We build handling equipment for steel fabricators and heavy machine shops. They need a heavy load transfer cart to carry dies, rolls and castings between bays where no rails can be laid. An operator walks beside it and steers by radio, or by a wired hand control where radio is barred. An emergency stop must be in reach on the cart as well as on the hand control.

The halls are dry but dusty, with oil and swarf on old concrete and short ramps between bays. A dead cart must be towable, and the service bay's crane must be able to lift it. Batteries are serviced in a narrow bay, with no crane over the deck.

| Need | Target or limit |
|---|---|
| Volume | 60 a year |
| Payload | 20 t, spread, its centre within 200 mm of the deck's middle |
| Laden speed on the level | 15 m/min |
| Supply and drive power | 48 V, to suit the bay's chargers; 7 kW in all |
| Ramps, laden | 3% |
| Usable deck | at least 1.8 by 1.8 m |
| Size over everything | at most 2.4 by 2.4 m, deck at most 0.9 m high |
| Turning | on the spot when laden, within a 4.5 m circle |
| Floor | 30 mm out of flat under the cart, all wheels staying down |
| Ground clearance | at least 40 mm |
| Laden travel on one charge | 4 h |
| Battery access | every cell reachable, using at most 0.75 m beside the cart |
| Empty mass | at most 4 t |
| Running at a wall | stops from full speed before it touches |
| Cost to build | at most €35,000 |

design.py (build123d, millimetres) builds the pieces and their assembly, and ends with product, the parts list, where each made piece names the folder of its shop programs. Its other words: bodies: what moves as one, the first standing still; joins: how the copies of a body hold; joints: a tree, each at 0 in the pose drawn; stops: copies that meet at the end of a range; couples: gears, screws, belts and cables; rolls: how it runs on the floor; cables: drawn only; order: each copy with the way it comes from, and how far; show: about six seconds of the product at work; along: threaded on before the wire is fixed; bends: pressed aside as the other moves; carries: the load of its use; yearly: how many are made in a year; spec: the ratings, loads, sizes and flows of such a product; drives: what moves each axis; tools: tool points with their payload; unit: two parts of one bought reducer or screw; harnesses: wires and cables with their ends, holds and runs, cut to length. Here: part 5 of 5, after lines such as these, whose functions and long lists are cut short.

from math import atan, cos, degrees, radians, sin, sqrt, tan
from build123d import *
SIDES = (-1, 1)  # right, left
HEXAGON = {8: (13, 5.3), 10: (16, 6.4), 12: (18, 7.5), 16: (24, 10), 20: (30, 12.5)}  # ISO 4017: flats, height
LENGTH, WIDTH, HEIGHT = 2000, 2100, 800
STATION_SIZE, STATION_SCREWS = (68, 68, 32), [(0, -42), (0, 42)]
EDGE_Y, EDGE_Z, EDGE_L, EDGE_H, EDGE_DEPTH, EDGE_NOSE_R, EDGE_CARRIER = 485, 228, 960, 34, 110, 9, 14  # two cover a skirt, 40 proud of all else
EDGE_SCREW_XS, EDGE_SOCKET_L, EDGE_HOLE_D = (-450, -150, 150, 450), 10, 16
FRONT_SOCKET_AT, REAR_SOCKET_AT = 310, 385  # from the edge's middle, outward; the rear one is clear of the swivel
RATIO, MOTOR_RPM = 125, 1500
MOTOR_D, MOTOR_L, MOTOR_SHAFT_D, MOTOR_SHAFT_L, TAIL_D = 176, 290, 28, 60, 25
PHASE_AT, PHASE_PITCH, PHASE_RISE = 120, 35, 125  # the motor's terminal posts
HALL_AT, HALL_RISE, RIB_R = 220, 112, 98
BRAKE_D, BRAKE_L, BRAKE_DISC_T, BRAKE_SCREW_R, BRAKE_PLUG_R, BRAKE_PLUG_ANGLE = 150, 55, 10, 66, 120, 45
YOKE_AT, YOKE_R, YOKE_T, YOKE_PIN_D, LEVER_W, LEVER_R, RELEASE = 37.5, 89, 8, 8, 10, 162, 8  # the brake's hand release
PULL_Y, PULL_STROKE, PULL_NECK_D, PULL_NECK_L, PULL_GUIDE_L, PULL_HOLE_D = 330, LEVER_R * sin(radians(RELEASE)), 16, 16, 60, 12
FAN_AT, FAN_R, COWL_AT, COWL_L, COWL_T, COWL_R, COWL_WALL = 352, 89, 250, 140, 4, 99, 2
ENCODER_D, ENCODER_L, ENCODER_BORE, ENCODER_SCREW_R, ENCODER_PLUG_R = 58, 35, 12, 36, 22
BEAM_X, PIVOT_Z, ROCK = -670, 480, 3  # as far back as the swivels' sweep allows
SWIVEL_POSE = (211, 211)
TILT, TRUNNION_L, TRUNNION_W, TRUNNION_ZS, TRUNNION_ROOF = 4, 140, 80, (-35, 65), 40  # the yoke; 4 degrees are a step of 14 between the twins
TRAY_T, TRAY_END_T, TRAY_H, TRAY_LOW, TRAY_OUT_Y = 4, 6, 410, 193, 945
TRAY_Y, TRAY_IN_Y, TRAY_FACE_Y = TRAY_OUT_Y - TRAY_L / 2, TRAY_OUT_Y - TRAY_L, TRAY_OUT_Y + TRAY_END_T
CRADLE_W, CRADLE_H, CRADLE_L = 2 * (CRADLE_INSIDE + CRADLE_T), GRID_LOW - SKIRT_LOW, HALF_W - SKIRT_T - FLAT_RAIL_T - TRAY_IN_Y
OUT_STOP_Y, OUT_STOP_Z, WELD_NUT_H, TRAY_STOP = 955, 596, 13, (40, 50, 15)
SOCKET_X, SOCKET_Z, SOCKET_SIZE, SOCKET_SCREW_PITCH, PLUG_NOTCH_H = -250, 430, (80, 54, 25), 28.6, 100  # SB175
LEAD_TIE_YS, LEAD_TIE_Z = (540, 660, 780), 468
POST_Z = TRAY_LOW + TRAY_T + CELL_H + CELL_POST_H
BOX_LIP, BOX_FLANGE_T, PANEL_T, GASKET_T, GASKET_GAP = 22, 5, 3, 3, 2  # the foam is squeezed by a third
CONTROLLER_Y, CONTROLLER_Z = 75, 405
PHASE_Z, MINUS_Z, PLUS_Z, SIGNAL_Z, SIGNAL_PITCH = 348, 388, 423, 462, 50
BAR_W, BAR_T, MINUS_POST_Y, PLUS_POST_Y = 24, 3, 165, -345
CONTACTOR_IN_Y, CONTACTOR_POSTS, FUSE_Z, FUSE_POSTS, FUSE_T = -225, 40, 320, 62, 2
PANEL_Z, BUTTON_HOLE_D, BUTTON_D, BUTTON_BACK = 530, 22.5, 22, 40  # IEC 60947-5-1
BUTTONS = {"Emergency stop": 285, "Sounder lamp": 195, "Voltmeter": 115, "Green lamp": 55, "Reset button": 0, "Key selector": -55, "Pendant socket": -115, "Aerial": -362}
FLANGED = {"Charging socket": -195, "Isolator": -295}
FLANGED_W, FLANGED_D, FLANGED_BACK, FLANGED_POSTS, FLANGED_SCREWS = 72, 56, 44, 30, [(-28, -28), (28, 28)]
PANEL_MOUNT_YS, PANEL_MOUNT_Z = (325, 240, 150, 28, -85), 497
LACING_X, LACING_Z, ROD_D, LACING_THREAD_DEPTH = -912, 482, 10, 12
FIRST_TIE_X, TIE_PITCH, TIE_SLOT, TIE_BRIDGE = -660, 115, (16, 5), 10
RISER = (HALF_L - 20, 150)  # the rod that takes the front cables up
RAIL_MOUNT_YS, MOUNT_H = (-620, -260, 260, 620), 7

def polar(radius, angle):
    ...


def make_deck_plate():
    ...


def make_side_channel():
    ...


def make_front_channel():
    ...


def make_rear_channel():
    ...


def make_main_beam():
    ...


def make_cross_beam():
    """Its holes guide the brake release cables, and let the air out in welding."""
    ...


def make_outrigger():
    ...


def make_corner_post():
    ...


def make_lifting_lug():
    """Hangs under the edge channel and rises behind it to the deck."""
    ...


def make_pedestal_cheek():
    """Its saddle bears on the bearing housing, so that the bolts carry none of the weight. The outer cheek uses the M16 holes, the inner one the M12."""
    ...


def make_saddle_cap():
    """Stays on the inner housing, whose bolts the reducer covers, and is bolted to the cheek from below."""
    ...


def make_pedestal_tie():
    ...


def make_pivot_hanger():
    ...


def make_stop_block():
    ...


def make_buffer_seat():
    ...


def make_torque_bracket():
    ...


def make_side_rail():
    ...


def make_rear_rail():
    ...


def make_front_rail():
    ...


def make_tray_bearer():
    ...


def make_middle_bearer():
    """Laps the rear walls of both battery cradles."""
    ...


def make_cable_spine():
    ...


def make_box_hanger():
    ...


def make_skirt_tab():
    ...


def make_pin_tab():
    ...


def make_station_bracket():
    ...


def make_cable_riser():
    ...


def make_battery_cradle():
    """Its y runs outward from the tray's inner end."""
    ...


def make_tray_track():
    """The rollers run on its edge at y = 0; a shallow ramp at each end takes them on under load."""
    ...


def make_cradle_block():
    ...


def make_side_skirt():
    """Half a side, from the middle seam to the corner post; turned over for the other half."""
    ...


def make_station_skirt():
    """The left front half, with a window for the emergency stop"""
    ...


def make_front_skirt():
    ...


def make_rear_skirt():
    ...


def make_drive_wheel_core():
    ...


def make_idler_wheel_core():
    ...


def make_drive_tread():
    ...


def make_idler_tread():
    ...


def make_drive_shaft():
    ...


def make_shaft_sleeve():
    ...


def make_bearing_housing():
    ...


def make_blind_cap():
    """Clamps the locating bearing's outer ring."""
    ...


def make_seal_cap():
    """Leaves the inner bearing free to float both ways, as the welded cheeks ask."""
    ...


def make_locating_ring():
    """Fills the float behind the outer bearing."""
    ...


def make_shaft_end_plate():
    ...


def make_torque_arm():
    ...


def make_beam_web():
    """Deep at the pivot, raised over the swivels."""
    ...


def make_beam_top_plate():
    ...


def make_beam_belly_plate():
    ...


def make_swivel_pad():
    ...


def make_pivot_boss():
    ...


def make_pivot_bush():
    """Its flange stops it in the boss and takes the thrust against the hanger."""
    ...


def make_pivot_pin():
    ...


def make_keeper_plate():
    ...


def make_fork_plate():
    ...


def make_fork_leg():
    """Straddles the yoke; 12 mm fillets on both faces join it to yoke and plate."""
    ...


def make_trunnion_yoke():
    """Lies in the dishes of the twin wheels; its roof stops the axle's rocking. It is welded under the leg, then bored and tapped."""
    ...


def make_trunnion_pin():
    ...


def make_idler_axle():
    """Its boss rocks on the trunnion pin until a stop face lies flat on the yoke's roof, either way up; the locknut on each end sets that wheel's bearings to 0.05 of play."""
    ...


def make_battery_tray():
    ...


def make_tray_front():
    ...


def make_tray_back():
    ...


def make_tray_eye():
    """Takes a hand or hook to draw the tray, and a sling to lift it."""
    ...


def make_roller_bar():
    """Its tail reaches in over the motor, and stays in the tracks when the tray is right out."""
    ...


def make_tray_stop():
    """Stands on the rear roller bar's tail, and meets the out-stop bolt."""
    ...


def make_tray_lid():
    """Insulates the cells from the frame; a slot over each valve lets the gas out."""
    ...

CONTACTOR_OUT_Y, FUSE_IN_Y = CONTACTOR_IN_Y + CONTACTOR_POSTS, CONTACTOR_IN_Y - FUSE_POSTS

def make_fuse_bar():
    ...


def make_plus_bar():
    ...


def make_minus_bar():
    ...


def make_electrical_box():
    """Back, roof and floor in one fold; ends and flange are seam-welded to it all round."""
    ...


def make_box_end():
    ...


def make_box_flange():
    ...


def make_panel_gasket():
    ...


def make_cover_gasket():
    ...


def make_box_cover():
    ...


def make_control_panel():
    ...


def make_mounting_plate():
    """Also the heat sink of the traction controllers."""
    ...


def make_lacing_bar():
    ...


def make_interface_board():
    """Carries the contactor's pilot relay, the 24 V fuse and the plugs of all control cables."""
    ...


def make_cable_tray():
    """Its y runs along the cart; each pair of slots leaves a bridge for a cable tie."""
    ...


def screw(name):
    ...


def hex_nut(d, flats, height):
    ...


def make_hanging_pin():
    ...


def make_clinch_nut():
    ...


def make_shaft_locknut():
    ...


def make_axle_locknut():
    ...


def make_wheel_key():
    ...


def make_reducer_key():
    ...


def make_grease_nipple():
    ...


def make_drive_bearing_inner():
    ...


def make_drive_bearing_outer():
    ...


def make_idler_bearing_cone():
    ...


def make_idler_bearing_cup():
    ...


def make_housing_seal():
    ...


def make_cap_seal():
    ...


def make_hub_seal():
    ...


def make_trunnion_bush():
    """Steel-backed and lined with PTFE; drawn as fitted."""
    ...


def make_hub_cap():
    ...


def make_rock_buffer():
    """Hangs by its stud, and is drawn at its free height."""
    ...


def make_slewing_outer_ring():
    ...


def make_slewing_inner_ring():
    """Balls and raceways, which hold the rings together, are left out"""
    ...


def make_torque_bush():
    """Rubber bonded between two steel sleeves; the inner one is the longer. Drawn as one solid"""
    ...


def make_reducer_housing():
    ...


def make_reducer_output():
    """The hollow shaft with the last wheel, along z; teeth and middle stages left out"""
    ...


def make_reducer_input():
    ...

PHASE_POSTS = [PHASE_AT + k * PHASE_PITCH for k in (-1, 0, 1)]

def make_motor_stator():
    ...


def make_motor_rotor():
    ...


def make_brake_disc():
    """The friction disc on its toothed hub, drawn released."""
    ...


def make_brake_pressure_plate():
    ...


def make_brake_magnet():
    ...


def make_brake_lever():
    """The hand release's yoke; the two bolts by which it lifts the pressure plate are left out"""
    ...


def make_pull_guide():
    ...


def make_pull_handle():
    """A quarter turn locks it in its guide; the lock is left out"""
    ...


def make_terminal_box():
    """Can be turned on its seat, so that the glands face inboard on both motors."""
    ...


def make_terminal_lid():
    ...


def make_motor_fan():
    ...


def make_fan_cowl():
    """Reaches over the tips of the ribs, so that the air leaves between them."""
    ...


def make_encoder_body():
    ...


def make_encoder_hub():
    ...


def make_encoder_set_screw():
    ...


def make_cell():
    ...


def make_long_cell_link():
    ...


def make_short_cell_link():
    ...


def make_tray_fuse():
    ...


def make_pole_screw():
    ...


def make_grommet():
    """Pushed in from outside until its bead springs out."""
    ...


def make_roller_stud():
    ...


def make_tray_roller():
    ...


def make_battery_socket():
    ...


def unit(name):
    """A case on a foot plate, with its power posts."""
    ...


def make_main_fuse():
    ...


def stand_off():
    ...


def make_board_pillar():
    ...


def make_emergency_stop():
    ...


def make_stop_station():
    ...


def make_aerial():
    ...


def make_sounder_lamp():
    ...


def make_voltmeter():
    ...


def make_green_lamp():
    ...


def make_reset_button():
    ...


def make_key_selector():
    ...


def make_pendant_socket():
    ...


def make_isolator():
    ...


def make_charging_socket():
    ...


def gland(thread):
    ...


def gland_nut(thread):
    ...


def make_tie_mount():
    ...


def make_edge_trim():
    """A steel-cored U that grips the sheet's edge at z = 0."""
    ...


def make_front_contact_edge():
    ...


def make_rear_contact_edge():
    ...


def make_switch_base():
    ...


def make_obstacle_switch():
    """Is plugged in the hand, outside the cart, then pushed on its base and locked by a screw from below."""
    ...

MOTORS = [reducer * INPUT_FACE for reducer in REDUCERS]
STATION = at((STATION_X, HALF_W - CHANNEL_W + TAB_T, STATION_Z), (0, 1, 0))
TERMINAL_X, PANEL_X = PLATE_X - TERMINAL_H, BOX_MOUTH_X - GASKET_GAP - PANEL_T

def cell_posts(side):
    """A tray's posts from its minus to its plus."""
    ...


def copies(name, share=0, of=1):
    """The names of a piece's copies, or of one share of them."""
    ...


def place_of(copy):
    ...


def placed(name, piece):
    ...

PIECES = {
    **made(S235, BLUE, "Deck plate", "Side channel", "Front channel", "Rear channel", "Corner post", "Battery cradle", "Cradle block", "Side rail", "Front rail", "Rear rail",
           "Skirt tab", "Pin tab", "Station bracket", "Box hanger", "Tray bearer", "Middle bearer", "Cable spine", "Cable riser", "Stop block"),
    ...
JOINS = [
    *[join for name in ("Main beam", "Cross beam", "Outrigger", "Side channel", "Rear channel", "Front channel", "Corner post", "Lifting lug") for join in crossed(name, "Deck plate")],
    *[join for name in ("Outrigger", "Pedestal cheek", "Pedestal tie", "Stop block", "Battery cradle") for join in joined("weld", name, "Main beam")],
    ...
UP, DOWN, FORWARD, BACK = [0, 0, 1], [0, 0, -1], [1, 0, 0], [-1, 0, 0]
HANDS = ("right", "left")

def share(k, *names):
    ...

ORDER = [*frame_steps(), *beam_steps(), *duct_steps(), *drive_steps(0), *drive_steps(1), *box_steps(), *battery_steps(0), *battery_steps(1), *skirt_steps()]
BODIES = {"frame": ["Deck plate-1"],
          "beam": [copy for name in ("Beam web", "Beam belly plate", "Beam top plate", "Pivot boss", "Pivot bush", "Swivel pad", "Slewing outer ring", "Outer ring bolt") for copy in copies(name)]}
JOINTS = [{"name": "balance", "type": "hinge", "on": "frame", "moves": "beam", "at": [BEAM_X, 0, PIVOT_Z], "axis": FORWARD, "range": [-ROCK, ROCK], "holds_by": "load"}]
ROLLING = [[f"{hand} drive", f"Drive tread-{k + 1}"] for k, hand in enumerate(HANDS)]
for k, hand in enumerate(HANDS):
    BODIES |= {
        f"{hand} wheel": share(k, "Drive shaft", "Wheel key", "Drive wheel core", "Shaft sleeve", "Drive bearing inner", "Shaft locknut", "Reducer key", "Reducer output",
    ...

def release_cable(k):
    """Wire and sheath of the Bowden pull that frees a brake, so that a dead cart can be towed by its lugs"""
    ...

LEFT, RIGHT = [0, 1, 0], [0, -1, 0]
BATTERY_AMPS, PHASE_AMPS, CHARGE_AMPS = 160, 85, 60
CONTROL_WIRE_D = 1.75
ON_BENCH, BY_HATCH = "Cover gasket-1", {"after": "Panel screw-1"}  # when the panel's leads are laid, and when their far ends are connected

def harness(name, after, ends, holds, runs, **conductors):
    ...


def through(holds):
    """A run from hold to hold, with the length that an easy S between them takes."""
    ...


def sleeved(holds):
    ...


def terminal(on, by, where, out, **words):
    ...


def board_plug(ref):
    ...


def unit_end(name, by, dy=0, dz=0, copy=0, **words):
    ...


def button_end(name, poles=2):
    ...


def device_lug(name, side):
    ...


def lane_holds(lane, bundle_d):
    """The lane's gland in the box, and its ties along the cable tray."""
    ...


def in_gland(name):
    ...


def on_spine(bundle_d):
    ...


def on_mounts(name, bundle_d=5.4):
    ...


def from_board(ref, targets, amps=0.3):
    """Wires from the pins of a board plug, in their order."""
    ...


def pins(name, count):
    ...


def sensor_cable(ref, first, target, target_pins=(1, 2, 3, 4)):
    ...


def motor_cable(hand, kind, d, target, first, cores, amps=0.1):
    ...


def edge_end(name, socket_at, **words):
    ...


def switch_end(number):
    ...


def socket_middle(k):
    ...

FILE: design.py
def side_harnesses(k):
    side, hand, n = SIDES[k], HANDS[k], k + 1
    out, inward, phases = [0, side, 0], [0, -side, 0], {"U": "brown", "V": "black", "W": "grey"}
    on_motor = lambda x, y, z: list((MOTORS[k] * Pos(x, y, z)).position)
    power, signal = lane_holds(f"{hand} motor", 20), lane_holds(f"{hand} signals", 14.5)
    glands = {f"gland {phase}": in_gland(name) for phase, name in zip(phases, copies("Phase gland", k, 2)[::-side])}
    yield harness(f"{hand} motor", "Box bolt-1", {
        "controller": terminal(f"Traction controller-{n}", "ring M8", (TERMINAL_X, side * CONTROLLER_Y, PHASE_Z), DOWN, row=BACK,
                               pins={phase: [TERMINAL_X, side * CONTROLLER_Y + (i - 1) * PHASE_PITCH, PHASE_Z] for i, phase in enumerate(phases)}),
        **{phase: terminal(f"Motor stator-{n}", "ring M8", on_motor(0, PHASE_RISE, z), inward, row=UP) for phase, z in zip(phases, PHASE_POSTS)},
    }, power | glands, [["controller", 135, "gland"], sleeved(power), *[["tie7", length, f"gland {phase}", 51, phase] for phase, length in zip(phases, (350, 320, 300))]],
        wires=[[f"{hand} {phase}", f"controller.{phase}", f"{phase}.1", f"25 mm2 silicone {colour}", PHASE_AMPS] for phase, colour in phases.items()])

    shared = dict(list(signal.items())[:5])
    onward = dict(list(lane_holds(f"{hand} signals", 7.2).items())[5:])
    yield harness(f"{hand} signals", "Box bolt-1", {
        "controller": unit_end("Traction controller", "Mini-Fit 2x8", side * SIGNAL_PITCH / 2, SIGNAL_Z - CONTROLLER_Z, k, fitted_in_place=True, keyed=f"label {hand} motor"),
        "encoder": terminal(f"Encoder body-{n}", "M12 4", on_motor(0, ENCODER_PLUG_R, COWL_AT + COWL_L + ENCODER_L + 10), BACK),
        "hall": terminal(f"Motor stator-{n}", "M12 8", on_motor(0, HALL_RISE, HALL_AT), UP, exit=inward),
        "brake": terminal(f"Brake magnet-{n}", "Deutsch 4", on_motor(*polar(BRAKE_PLUG_R, BRAKE_PLUG_ANGLE), MOTOR_L + BRAKE_L), BACK, row=LEFT),
    }, shared | onward, [["controller", 325, [-918, side * 125, 400], [-880, side * 150, 280], "gland"], sleeved(shared), ["tie4", 295, "encoder"], ["tie4", (440, 325)[k], "brake"],
                         ["tie4", TIE_PITCH + 2, *through(onward), 350, "hall"]], cables=[
        motor_cable(hand, "4x0.25 screened cable", 5.5, "encoder", 1, {"12V": "brown", "A": "white", "0V": "blue", "B": "black"}),
        motor_cable(hand, "8x0.25 screened cable", 6.8, "hall", 5,
                    {"5V": "white", "Hall 0V": "brown", "Hall 1": "green", "Hall 2": "yellow", "Hall 3": "grey", "thermistor 1": "pink", "thermistor 2": "blue"}),
        motor_cable(hand, "4x0.75 cable", 6.4, "brake", 13, {"brake+": "brown", "brake-": "blue", "released 1": "black", "released 2": "grey"}, 0.9)])

    # Plus is the lower contact of the SB175, pin 1 of the cart's plug.
    (minus, *_, plus), inside, outside = cell_posts(side), side * (TRAY_OUT_Y - 55), side * (TRAY_FACE_Y + 40)
    grommets = [list(place_of(name).position) for name in copies("Grommet", k, 2)]
    leads = (("minus", minus, out, ("MIDDLE", "GND")[k], "black", 13, [245, grommets[0], [-190, outside, 545], [-160, outside - side * 15, 480]]),
             ("plus", plus, [-0.94, -side * 0.34, 0], ("B+", "MIDDLE")[k], "red", -13,
              [655, [110, inside, POST_Z], [-100, inside, POST_Z], grommets[1], [-130, outside, 540], [-135, outside - side * 20, 450]]))
    for bolt, (pole, post, way, net, colour, rise, run) in zip(copies("Pole bolt", k, 2), leads):
        yield harness(f"{hand} tray {pole}", f"Pole bolt-{2 * n}", {
            "post": terminal(bolt, "ring M10", post, way, row=UP),
            "socket": terminal(f"Battery socket-{n}", "solder", socket_middle(k) + Vector(SOCKET_SIZE[0] / 2, 0, rise), FORWARD),
        }, {}, [["post", *run, "socket"]], wires=[[net, "post.1", "socket.1", f"50 mm2 silicone {colour}", BATTERY_AMPS]])


def bar_lug(number, out):
    return terminal(f"Bar bolt-{number}", "ring M8", place_of(f"Bar bolt-{number}").position, out, row=BACK)


def plus_lug(out):
    return terminal("Terminal bolt-7", "ring M8", (TERMINAL_X, PLUS_POST_Y, FUSE_Z), out, row=BACK)


def power_harnesses():
    lane = lane_holds("battery", 23.5)
    ends = {"plus": plus_lug(DOWN), "minus": bar_lug(3, DOWN)}
    holds, runs = dict(lane), [["plus", 450, [-910, -280, 245], [-925, -140, 245], "gland"], sleeved(lane), ["minus", 390, [-915, 130, 275], [-925, 30, 250], "gland"]]
    for k, (hand, side) in enumerate(zip(HANDS, SIDES)):
        ends[hand] = terminal(f"Battery socket-{k + 1}", "SB175", socket_middle(k) - Vector(SOCKET_SIZE[0] / 2, 0, 0), BACK, row=UP,
                              after=f"Tray bolt-{2 * k + 1}", keyed="each reaches its own tray only")
        ties = {f"{hand}{i + 1}": {"tie": f"Battery cradle-{k + 1}", "at": [-CRADLE_W / 2 - 12, side * y, LEAD_TIE_Z], "along": LEFT} for i, y in enumerate(LEAD_TIE_YS)}
        holds |= ties
        runs += [["tie2", (710, 730)[k], [-430, side * 70, 305], [-360, side * 380, 450], f"{hand}1"], sleeved(ties), [f"{hand}3", 235, hand]]
    yield harness("battery", "Box bolt-1", ends, holds, runs, wires=[
        [net, a, b, f"50 mm2 silicone {colour}", BATTERY_AMPS]
        for net, a, b, colour in (("B+", "right.1", "plus.1", "red"), ("MIDDLE", "left.1", "right.2", "blue"), ("GND", "left.2", "minus.1", "black"))])
    links = {  # net, both ends, length and way between them, wire
        "isolator feed": ("B+", plus_lug(UP), device_lug("Isolator", -1), 215, [-932, -322, 435], "50 mm2 silicone red", BATTERY_AMPS),
        "fuse feed": ("SWITCHED", terminal("Fuse bolt-1", "ring M8", (TERMINAL_X, FUSE_IN_Y, FUSE_Z), UP, row=BACK), device_lug("Isolator", 1),
                      215, [-932, -282, 435], "50 mm2 silicone red", BATTERY_AMPS),
        "charging plus": ("FUSED", bar_lug(8, LEFT), device_lug("Charging socket", -1), 240, [-935, -200, 420], "50 mm2 silicone red", CHARGE_AMPS),
        "charging minus": ("GND", bar_lug(1, RIGHT), device_lug("Charging socket", 1), 215, [-932, -170, 430], "50 mm2 silicone black", CHARGE_AMPS),
    }
    for name, (net, first, second, length, way, size, amps) in links.items():
        yield harness(name, ON_BENCH, {"plate": first | BY_HATCH, "panel": second}, {}, [["plate", length, way, "panel"]], wires=[[net, "plate.1", "panel.1", size, amps]])


def loom(name, after, ends, wires, branches, tie, covers):
    """Branches lists, for each tie's y, the ends that join there with their runs; tie gives the hold for a number, a y and a bundle's radius."""
    joins_at = {end: y for y in branches for end in branches[y]}
    spans = [sorted(joins_at[pin.split(".")[0]] for pin in wire[1:3]) for wire in wires]
    bundle_r = lambda y: 0.6 * CONTROL_WIRE_D * sqrt(sum(low <= y <= high for low, high in spans))
    ties = {f"tie{k + 1}": tie(k + 1, y, bundle_r(y)) | {"along": LEFT} for k, y in enumerate(branches)}
    runs = [{"via": [hold, length, end]} | ({"cover": covers[end]} if end in covers else {}) for hold, lengths in zip(ties, branches.values()) for end, length in lengths.items()]
    return harness(name, after, ends, ties, [through(ties), *runs], wires=wires)


def panel_harnesses():
    ends = {ref: board_plug(ref) | BY_HATCH for ref in ("J3", "J11")} | {
        "plc": unit_end("PLC", "pluggable 3.81 6", 32, -30) | BY_HATCH,
        "stop": button_end("Emergency stop", 4), "horn": button_end("Sounder lamp"), "meter": button_end("Voltmeter"), "lamp": button_end("Green lamp"),
        "reset": button_end("Reset button"), "key": button_end("Key selector", 8), "pendant": button_end("Pendant socket", 10),
        "pilot": terminal("Charging socket-1", "ferrule", (PANEL_X + FLANGED_BACK - 6, FLANGED["Charging socket"], PANEL_Z + 20), FORWARD, row=LEFT, pitch=6),
    }
    wires = (from_board("J3", [pin for name in ("reset", "lamp", "meter", "horn", "pilot") for pin in pins(name, 2)])
             + from_board("J11", pins("stop", 4) + pins("key", 8) + pins("pendant", 10)[6:], 0.1)
             + [[net, f"plc.{k + 1}", f"pendant.{k + 1}", "0.5 mm2 violet", 0.1] for k, net in enumerate(("KEYS", "KEY_AHEAD", "KEY_BACK", "KEY_LEFT", "KEY_RIGHT", "KEY_HORN"))])
    branches = dict(zip(PANEL_MOUNT_YS, ({"J11": 235, "J3": 215, "plc": 140}, {"stop": 90, "horn": 85}, {"meter": 75, "lamp": 125}, {"reset": 75, "key": 120},
                                         {"pendant": 80, "pilot": 150})))
    yield loom("panel loom", ON_BENCH, ends, wires, branches, lambda n, y, r: {"tie": f"Panel tie mount-{n}", "at": [PANEL_X + PANEL_T + MOUNT_H + r, y, PANEL_MOUNT_Z]},
               dict.fromkeys(("J3", "J11", "plc"), "braid"))
    aerial = terminal("Aerial-1", "SMA", (PANEL_X + BUTTON_BACK, BUTTONS["Aerial"], PANEL_Z), FORWARD)
    coupling = [-945, -385, 440]  # the aerial's lead and the receiver's meet behind the service opening
    coax = lambda end: [{"kind": "RG174 coax", "d": 2.8, "from": end, "to": "coupling"}]
    yield harness("aerial lead", ON_BENCH, {"aerial": aerial, "coupling": {"by": "SMA", "at": coupling, "out": UP, "mates": "radio lead.coupling"} | BY_HATCH},
                  {}, [["aerial", 110, "coupling"]], cables=coax("aerial"))
    yield harness("radio lead", "Box bolt-1", {"radio": unit_end("Radio receiver", "SMA", -48, 15), "coupling": {"by": "SMA", "at": coupling, "out": DOWN, "mates": "aerial lead.coupling"} | BY_HATCH},
                  {"tie": {"tie": "Lacing bar-1", "at": [LACING_X, -370, LACING_Z + ROD_D / 2 + 1.4], "along": LEFT}}, [["radio", 110, "tie", 165, "coupling"]], cables=coax("radio"))


def control_harnesses():
    ends = {ref: board_plug(ref) for ref in ("J1", "J5", "J6", "J7", "J8", "J12", "J13")} | {
        "radio": unit_end("Radio receiver", "Mini-Fit 2x4", 15, -10), "safety": unit_end("Safety relay", "pluggable 5.08 12"), "edges": unit_end("Edge relay", "pluggable 5.08 10", 0, 10),
        "coil": unit_end("Contactor", "spade 6.3", 10, 32, pitch=10), "fused": unit_end("Control fuse", "ferrule", 15), "minus": bar_lug(2, LEFT),
    } | {hand: unit_end("Traction controller", "Mini-Fit 2x3", -SIDES[k] * SIGNAL_PITCH / 2, SIGNAL_Z - CONTROLLER_Z, k, keyed="both carry the same nets") for k, hand in enumerate(HANDS)}
    wires = (from_board("J1", ["fused.1", "minus.1"], 3) + from_board("J5", pins("radio", 8)) + from_board("J6", pins("right", 5)) + from_board("J7", pins("left", 5))
             + from_board("J8", pins("coil", 4), 0.6) + from_board("J12", pins("safety", 12), 0.6) + from_board("J13", pins("edges", 10), 0.1))
    branches = {
        170: {"J1": 145, "J5": 185, "J6": 210, "J7": 185, "J8": 170, "J12": 220, "J13": 195, "minus": 160},
        95: {"left": 85},
        20: {"right": 110},
        -110: {"coil": 130, "fused": 255},
        -225: {"radio": 75, "safety": 160, "edges": 195},
    }
    yield loom("control loom", "Box bolt-1", ends, wires, branches, lambda _, y, r: {"tie": "Lacing bar-1", "at": [LACING_X, y, LACING_Z + ROD_D / 2 + r]},
               dict.fromkeys(("J5", "J6", "J7", "radio", *HANDS), "twisted") | dict.fromkeys(("J12", "J13", "safety", "edges"), "braid"))
    yield harness("control feed", "Box bolt-1", {"post": bar_lug(8, DOWN), "fuse": unit_end("Control fuse", "ferrule", -15)},
                  {}, [["post", 95, "fuse"]], wires=[["FUSED", "post.1", "fuse.1", "2.5 mm2 silicone red", 3]])
    yield harness("PLC lead", "Box bolt-1", {"J4": board_plug("J4"), "plc": unit_end("PLC", "pluggable 3.81 13", -18, -30)}, {}, [["J4", 85, "plc"]], wires=from_board("J4", pins("plc", 13)))
    yield harness("converter lead", "Box bolt-1", {"J2": board_plug("J2"), "unit": unit_end("Converter", "pluggable 5.08 4", 0, -15)}, {}, [["J2", 105, "unit"]], wires=from_board("J2", pins("unit", 4), 3))


def sensor_harnesses():
    lane, high = lane_holds("front", 13.5) | on_spine(13.5), on_mounts("Front tie mount")
    riser = {name: {"tie": "Cable riser-1", "at": [RISER[0] - ROD_D / 2 - 4.8, RISER[1], z], "along": UP} for name, z in (("low", 330), ("middle", 435), ("high", 540))}
    station = terminal("Stop station-1", "M12 4", (STATION * Pos(-STATION_SIZE[0] / 2 - EDGE_SOCKET_L, 0, STATION_SIZE[2] / 2)).position, FORWARD)
    edges = {hand: edge_end(name, FRONT_SOCKET_AT) for hand, name in zip(HANDS, copies("Front contact edge"))}
    trunk = sleeved(lane)
    trunk["via"].insert(trunk["via"].index("tie3"), list(Vector(lane["tie2"]["at"]) + Vector(TIE_PITCH / 2, 0, 6)))  # the slack bows up, off the tray
    yield harness("front sensors", "Box bolt-1", {"J9": board_plug("J9") | {"fitted_in_place": True}, "switch": switch_end(2), "station": station} | edges, lane | riser | high | on_mounts("Rail tie mount"),
                  [{"via": ["J9", 300, [-900, 130, 300], "gland"], "cover": "sleeve"}, trunk,
                   ["tie14", 272, *through(riser), 420, [900, 70, 660], "switch"], ["high", 220, *through(high), 195, "station"],
                   ["tie14", 360, [915, -125, 240], "rail2", 362, "rail1", 230, [915, -760, 225], "right"],
                   ["tie14", 315, [915, 125, 240], "rail3", 362, "rail4", 230, [915, 760, 225], "left"]],
                  cables=[sensor_cable("J9", 1, "switch", (1, 3, 4)), sensor_cable("J9", 4, "right"), sensor_cable("J9", 8, "left"), sensor_cable("J9", 12, "station")])
    mounts = on_mounts("Rear tie mount") | {"rear4": on_mounts("Rear tie mount", 9)["rear4"]}
    right, left = (dict(part) for part in (list(mounts.items())[3::-1], list(mounts.items())[4:]))
    edges = {hand: edge_end(name, REAR_SOCKET_AT, exit=UP, fitted_in_place=True) for hand, name in zip(HANDS, copies("Rear contact edge"))}  # field-wired plugs
    yield harness("rear sensors", "Box bolt-1", {"J10": board_plug("J10"), "switch": switch_end(1) | {"fitted_in_place": True}} | edges,
                  {"gland": in_gland("Sensor gland-1")} | mounts,
                  [["J10", 220, "gland"], ["gland", 205, *through(right), 470, "right"], ["gland", 195, *through(left), 470, "left"], ["rear4", 410, [-908, 90, 655], "switch"]],
                  cables=[sensor_cable("J10", 1, "switch", (1, 3, 4)), sensor_cable("J10", 4, "right"), sensor_cable("J10", 8, "left")])


HARNESSES = [*side_harnesses(0), *side_harnesses(1), *power_harnesses(), *control_harnesses(), *panel_harnesses(), *sensor_harnesses()]


if __name__ == "__main__":
    assembly = Compound(children=[
        *placed("Deck plate", make_deck_plate()),  # Deck plate
        *placed("Main beam", make_main_beam()),  # Main beam
        *placed("Cross beam", make_cross_beam()),  # Cross beam
        *placed("Outrigger", make_outrigger()),  # Outrigger
        *placed("Side channel", make_side_channel()),  # Side channel
        *placed("Rear channel", make_rear_channel()),  # Rear channel
        *placed("Front channel", make_front_channel()),  # Front channel
        *placed("Corner post", make_corner_post()),  # Corner post
        *placed("Lifting lug", make_lifting_lug()),  # Lifting lug
        *placed("Pedestal cheek", make_pedestal_cheek()),  # Pedestal cheek
        *placed("Pedestal tie", make_pedestal_tie()),  # Pedestal tie
        *placed("Pivot hanger", make_pivot_hanger()),  # Pivot hanger
        *placed("Stop block", make_stop_block()),  # Stop block
        *placed("Buffer seat", make_buffer_seat()),  # Buffer seat
        *placed("Torque bracket", make_torque_bracket()),  # Torque bracket
        *placed("Battery cradle", make_battery_cradle()),  # Battery cradle
        *placed("Tray track", make_tray_track()),  # Tray track
        *placed("Cradle block", make_cradle_block()),  # Cradle block
        *placed("Weld nut", hex_nut(16, HEXAGON[16][0], WELD_NUT_H)),  # Weld nut
        *placed("Side rail", make_side_rail()),  # Side rail
        *placed("Rear rail", make_rear_rail()),  # Rear rail
        *placed("Front rail", make_front_rail()),  # Front rail
        *placed("Skirt tab", make_skirt_tab()),  # Skirt tab
        *placed("Pin tab", make_pin_tab()),  # Pin tab
        *placed("Hanging pin", make_hanging_pin()),  # Hanging pin
        *placed("Station bracket", make_station_bracket()),  # Station bracket
        *placed("Box hanger", make_box_hanger()),  # Box hanger
        *placed("Tray bearer", make_tray_bearer()),  # Tray bearer
        *placed("Middle bearer", make_middle_bearer()),  # Middle bearer
        *placed("Cable spine", make_cable_spine()),  # Cable spine
        *placed("Cable riser", make_cable_riser()),  # Cable riser
        *placed("Drive shaft", make_drive_shaft()),  # Drive shaft
        *placed("Wheel key", make_wheel_key()),  # Wheel key

        *placed("Drive wheel core", make_drive_wheel_core()),  # Drive wheel core
        *placed("Drive tread", make_drive_tread()),  # Drive tread
        *placed("Shaft sleeve", make_shaft_sleeve()),  # Shaft sleeve
        *placed("Bearing housing", make_bearing_housing()),  # Bearing housing
        *placed("Housing seal", make_housing_seal()),  # Housing seal
        *placed("Locating ring", make_locating_ring()),  # Locating ring
        *placed("Drive bearing inner", make_drive_bearing_inner()),  # Drive bearing inner
        *placed("Drive bearing outer", make_drive_bearing_outer()),  # Drive bearing outer
        *placed("Shaft locknut", make_shaft_locknut()),  # Shaft locknut
        *placed("Seal cap", make_seal_cap()),  # Seal cap
        *placed("Cap seal", make_cap_seal()),  # Cap seal
        *placed("Blind cap", make_blind_cap()),  # Blind cap
        *placed("Cap screw", screw("Cap screw")),  # Cap screw
        *placed("Housing bolt", screw("Housing bolt")),  # Housing bolt
        *placed("Saddle cap", make_saddle_cap()),  # Saddle cap
        *placed("Saddle bolt", screw("Saddle bolt")),  # Saddle bolt
        *placed("Reducer key", make_reducer_key()),  # Reducer key
        *placed("Reducer housing", make_reducer_housing()),  # Reducer housing
        *placed("Reducer output", make_reducer_output()),  # Reducer output
        *placed("Reducer input", make_reducer_input()),  # Reducer input
        *placed("Motor stator", make_motor_stator()),  # Motor stator
        *placed("Motor rotor", make_motor_rotor()),  # Motor rotor
        *placed("Motor bolt", screw("Motor bolt")),  # Motor bolt
        *placed("Phase bolt", screw("Phase bolt")),  # Phase bolt
        *placed("Terminal box", make_terminal_box()),  # Terminal box
        *placed("Phase gland", gland(16)),  # Phase gland
        *placed("Terminal lid", make_terminal_lid()),  # Terminal lid
        *placed("Terminal lid screw", screw("Terminal lid screw")),  # Terminal lid screw
        *placed("Brake disc", make_brake_disc()),  # Brake disc
        *placed("Brake pressure plate", make_brake_pressure_plate()),  # Brake pressure plate
        *placed("Brake magnet", make_brake_magnet()),  # Brake magnet
        *placed("Brake lever", make_brake_lever()),  # Brake lever
        *placed("Pull guide", make_pull_guide()),  # Pull guide
        *placed("Pull handle", make_pull_handle()),  # Pull handle
        *placed("Brake screw", screw("Brake screw")),  # Brake screw
        *placed("Motor fan", make_motor_fan()),  # Motor fan
        *placed("Fan cowl", make_fan_cowl()),  # Fan cowl
        *placed("Cowl screw", screw("Cowl screw")),  # Cowl screw
        *placed("Encoder body", make_encoder_body()),  # Encoder body
        *placed("Encoder hub", make_encoder_hub()),  # Encoder hub
        *placed("Encoder set screw", make_encoder_set_screw()),  # Encoder set screw
        *placed("Encoder screw", screw("Encoder screw")),  # Encoder screw
        *placed("Shaft end plate", make_shaft_end_plate()),  # Shaft end plate
        *placed("Shaft end bolt", screw("Shaft end bolt")),  # Shaft end bolt
        *placed("Torque arm", make_torque_arm()),  # Torque arm
        *placed("Torque bush", make_torque_bush()),  # Torque bush
        *placed("Arm bolt", screw("Arm bolt")),  # Arm bolt
        *placed("Bush bolt", screw("Bush bolt")),  # Bush bolt
        *placed("Beam web", make_beam_web()),  # Beam web
        *placed("Beam belly plate", make_beam_belly_plate()),  # Beam belly plate
        *placed("Pivot boss", make_pivot_boss()),  # Pivot boss
        *placed("Swivel pad", make_swivel_pad()),  # Swivel pad
        *placed("Beam top plate", make_beam_top_plate()),  # Beam top plate
        *placed("Pivot bush", make_pivot_bush()),  # Pivot bush
        *placed("Rock buffer", make_rock_buffer()),  # Rock buffer
        *placed("Pivot pin", make_pivot_pin()),  # Pivot pin
        *placed("Grease nipple", make_grease_nipple()),  # Grease nipple
        *placed("Keeper plate", make_keeper_plate()),  # Keeper plate
        *placed("Keeper bolt", screw("Keeper bolt")),  # Keeper bolt
        *placed("Slewing outer ring", make_slewing_outer_ring()),  # Slewing outer ring
        *placed("Outer ring bolt", screw("Outer ring bolt")),  # Outer ring bolt
        *placed("Slewing inner ring", make_slewing_inner_ring()),  # Slewing inner ring
        *placed("Inner ring screw", screw("Inner ring screw")),  # Inner ring screw
        *placed("Fork plate", make_fork_plate()),  # Fork plate
        *placed("Fork leg", make_fork_leg()),  # Fork leg
        *placed("Trunnion yoke", make_trunnion_yoke()),  # Trunnion yoke
        *placed("Trunnion bush", make_trunnion_bush()),  # Trunnion bush
        *placed("Trunnion pin", make_trunnion_pin()),  # Trunnion pin
        *placed("Trunnion screw", screw("Trunnion screw")),  # Trunnion screw
        *placed("Idler axle", make_idler_axle()),  # Idler axle
        *placed("Idler wheel core", make_idler_wheel_core()),  # Idler wheel core
        *placed("Idler tread", make_idler_tread()),  # Idler tread
        *placed("Idler bearing cone", make_idler_bearing_cone()),  # Idler bearing cone
        *placed("Idler bearing cup", make_idler_bearing_cup()),  # Idler bearing cup
        *placed("Hub seal", make_hub_seal()),  # Hub seal
        *placed("Axle locknut", make_axle_locknut()),  # Axle locknut
        *placed("Hub cap", make_hub_cap()),  # Hub cap
        *placed("Battery tray", make_battery_tray()),  # Battery tray
        *placed("Tray front", make_tray_front()),  # Tray front
        *placed("Tray back", make_tray_back()),  # Tray back
        *placed("Tray eye", make_tray_eye()),  # Tray eye
        *placed("Roller bar", make_roller_bar()),  # Roller bar
        *placed("Tray stop", make_tray_stop()),  # Tray stop
        *placed("Roller stud", make_roller_stud()),  # Roller stud
        *placed("Tray roller", make_tray_roller()),  # Tray roller
        *placed("Grommet", make_grommet()),  # Grommet
        *placed("Cell", make_cell()),  # Cell
        *placed("Long cell link", make_long_cell_link()),  # Long cell link
        *placed("Short cell link", make_short_cell_link()),  # Short cell link
        *placed("Tray fuse", make_tray_fuse()),  # Tray fuse
        *placed("Cell bolt", make_pole_screw()),  # Cell bolt
        *placed("Pole bolt", make_pole_screw()),  # Pole bolt
        *placed("Tray lid", make_tray_lid()),  # Tray lid
        *placed("Battery socket", make_battery_socket()),  # Battery socket
        *placed("Socket screw", screw("Socket screw")),  # Socket screw
        *placed("Tray bolt", screw("Tray bolt")),  # Tray bolt
        *placed("Out-stop bolt", screw("Out-stop bolt")),  # Out-stop bolt
        *placed("Cable tray", make_cable_tray()),  # Cable tray
        *placed("Edge trim", make_edge_trim()),  # Edge trim
        *placed("Cable tray screw", screw("Cable tray screw")),  # Cable tray screw
        *placed("Rail tie mount", make_tie_mount()),  # Rail tie mount
        *placed("Front tie mount", make_tie_mount()),  # Front tie mount
        *placed("Rear tie mount", make_tie_mount()),  # Rear tie mount
        *placed("Stop station", make_stop_station()),  # Stop station
        *placed("Station screw", screw("Station screw")),  # Station screw
        *placed("Electrical box", make_electrical_box()),  # Electrical box
        *placed("Box end", make_box_end()),  # Box end
        *placed("Box flange", make_box_flange()),  # Box flange
        *placed("Panel gasket", make_panel_gasket()),  # Panel gasket
        *placed("Box clinch nut", make_clinch_nut()),  # Box clinch nut
        *placed("Battery gland", gland(40)),  # Battery gland
        *placed("Battery gland nut", gland_nut(40)),  # Battery gland nut
        *placed("Power gland", gland(32)),  # Power gland
        *placed("Power gland nut", gland_nut(32)),  # Power gland nut
        *placed("Signal gland", gland(25)),  # Signal gland
        *placed("Signal gland nut", gland_nut(25)),  # Signal gland nut
        *placed("Sensor gland", gland(20)),  # Sensor gland
        *placed("Sensor gland nut", gland_nut(20)),  # Sensor gland nut
        *placed("Box bolt", screw("Box bolt")),  # Box bolt
        *placed("Mounting plate", make_mounting_plate()),  # Mounting plate
        *placed("Plate screw", screw("Plate screw")),  # Plate screw
        *placed("Traction controller", unit("Traction controller")),  # Traction controller
        *placed("Contactor", unit("Contactor")),  # Contactor
        *placed("Fuse holder", unit("Fuse holder")),  # Fuse holder
        *placed("Control fuse", unit("Control fuse")),  # Control fuse
        *placed("Radio receiver", unit("Radio receiver")),  # Radio receiver
        *placed("Safety relay", unit("Safety relay")),  # Safety relay
        *placed("Edge relay", unit("Edge relay")),  # Edge relay
        *placed("Converter", unit("Converter")),  # Converter
        *placed("PLC", unit("PLC")),  # PLC
        *placed("Unit screw", screw("Unit screw")),  # Unit screw
        *placed("Minus post", stand_off()),  # Minus post
        *placed("Plus post", stand_off()),  # Plus post
        *placed("Plus bar", make_plus_bar()),  # Plus bar
        *placed("Minus bar", make_minus_bar()),  # Minus bar
        *placed("Main fuse", make_main_fuse()),  # Main fuse
        *placed("Fuse bar", make_fuse_bar()),  # Fuse bar
        *placed("Bar bolt", screw("Bar bolt")),  # Bar bolt
        *placed("Fuse bolt", screw("Fuse bolt")),  # Fuse bolt
        *placed("Terminal bolt", screw("Terminal bolt")),  # Terminal bolt
        *placed("Board pillar", make_board_pillar()),  # Board pillar
        *placed("Interface board", make_interface_board()),  # Interface board
        *placed("Board screw", screw("Board screw")),  # Board screw
        *placed("Lacing bar", make_lacing_bar()),  # Lacing bar
        *placed("Lacing bar screw", screw("Lacing bar screw")),  # Lacing bar screw
        *placed("Control panel", make_control_panel()),  # Control panel
        *placed("Panel clinch nut", make_clinch_nut()),  # Panel clinch nut
        *placed("Emergency stop", make_emergency_stop()),  # Emergency stop
        *placed("Sounder lamp", make_sounder_lamp()),  # Sounder lamp
        *placed("Voltmeter", make_voltmeter()),  # Voltmeter
        *placed("Green lamp", make_green_lamp()),  # Green lamp
        *placed("Reset button", make_reset_button()),  # Reset button
        *placed("Key selector", make_key_selector()),  # Key selector
        *placed("Pendant socket", make_pendant_socket()),  # Pendant socket
        *placed("Aerial", make_aerial()),  # Aerial
        *placed("Charging socket", make_charging_socket()),  # Charging socket
        *placed("Isolator", make_isolator()),  # Isolator
        *placed("Button nut", hex_nut(BUTTON_D, 28, 6)),  # Button nut
        *placed("Device screw", screw("Device screw")),  # Device screw
        *placed("Device bolt", screw("Device bolt")),  # Device bolt
        *placed("Panel tie mount", make_tie_mount()),  # Panel tie mount
        *placed("Panel screw", screw("Panel screw")),  # Panel screw
        *placed("Cover gasket", make_cover_gasket()),  # Cover gasket
        *placed("Box cover", make_box_cover()),  # Box cover
        *placed("Cover screw", screw("Cover screw")),  # Cover screw
        *placed("Switch base", make_switch_base()),  # Switch base
        *placed("Switch base screw", screw("Switch base screw")),  # Switch base screw
        *placed("Obstacle switch", make_obstacle_switch()),  # Obstacle switch
        *placed("Switch screw", screw("Switch screw")),  # Switch screw
        *placed("Side skirt", make_side_skirt()),  # Side skirt
        *placed("Station skirt", make_station_skirt()),  # Station skirt
        *placed("Rear skirt", make_rear_skirt()),  # Rear skirt
        *placed("Front skirt", make_front_skirt()),  # Front skirt
        *placed("Rear contact edge", make_rear_contact_edge()),  # Rear contact edge
        *placed("Front contact edge", make_front_contact_edge()),  # Front contact edge
        *placed("Edge screw", screw("Edge screw")),  # Edge screw
        *placed("Skirt screw", screw("Skirt screw")),  # Skirt screw
    ])

PAYLOAD_KG = 20000  # spread on the deck, with its centre within 200 of the middle

product = {
    "name": "Trackless heavy load transfer cart, 20 t",
    "yearly": 60,
    "pieces": PIECES,
    "bodies": BODIES,
    "joins": JOINS,
    "joints": JOINTS,
    "stops": [{"joint": "balance", "at": side * ROCK, "between": ["Beam top plate-1", f"Stop block-{k + 1}"]} for k, side in enumerate(SIDES)]
             + [{"joint": f"{hand} trunnion", "at": side * TILT, "between": share(k, "Idler axle", "Trunnion yoke")} for k, hand in enumerate(HANDS) for side in SIDES],
    "couples": [{"follows": f"{hand} motor", "drive": f"{hand} drive", "ratio": RATIO, "between": [f"Reducer input-{k + 1}", f"Reducer output-{k + 1}"], "unit": True}
                for k, hand in enumerate(HANDS)]
               + [{"follows": f"{hand} brake release", "drive": f"{hand} brake pull", "ratio": RELEASE / PULL_STROKE, "cable": True}
                  for k, hand in enumerate(HANDS)],
    "cables": release_cable(0) + release_cable(1),
    "bends": [[buffer, "Beam top plate-1"] for buffer in copies("Rock buffer")],
    # 22 N m x 125 x 0.94 at the wheel; the controllers limit the peak to the reducer's rating; 12 rpm is 15 m/min.
    # With 20 t a wheel needs 460 N m on the level and 2,200 to 2,800 while the twin swivel wheels roll round at a reversal.
    # Scrubbing the loaded swivels round from rest would take 3,500 to 6,200, more than torque and grip allow. So the PLC leads into
    # a turn on the spot by a curve that tightens over 2 m, on which they swing as they roll: 2,000 at most, then 1,300 in the turn.
    "drives": [{"joint": f"{hand} drive", "by": [f"Motor stator-{k + 1}", f"Motor rotor-{k + 1}"], "rated": 2580, "peak": 4300, "speed": 6 * MOTOR_RPM / RATIO, "brake": True}
               for k, hand in enumerate(HANDS)],
    "rolls": {"along": FORWARD, "wheels": ROLLING},
    "tools": [{"on": "Deck plate-1", "at": [0, 0, HEIGHT], "payload_kg": PAYLOAD_KG}],
    "carries": [{"on": ["Deck plate-1"], "newtons": PAYLOAD_KG * 9.81}],
    "harnesses": HARNESSES,
    "order": ORDER,
    "show": [{"move": {"roll": -250, "right swivel": 180 - SWIVEL_POSE[0], "left swivel": 180 - SWIVEL_POSE[1]}, "seconds": 1.2},
             {"move": {"roll": -600}, "seconds": 1.5},
             {"move": {"roll": -200, "right swivel": 360 - SWIVEL_POSE[0], "left swivel": -SWIVEL_POSE[1]}, "seconds": 2},
             {"move": {"roll": 250}, "seconds": 1.9}],
    "spec": {"size": [LENGTH + 2 * EDGE_DEPTH, WIDTH, HEIGHT], "volts": 48, "watts": 7000,
             "grams": 3000000},
}
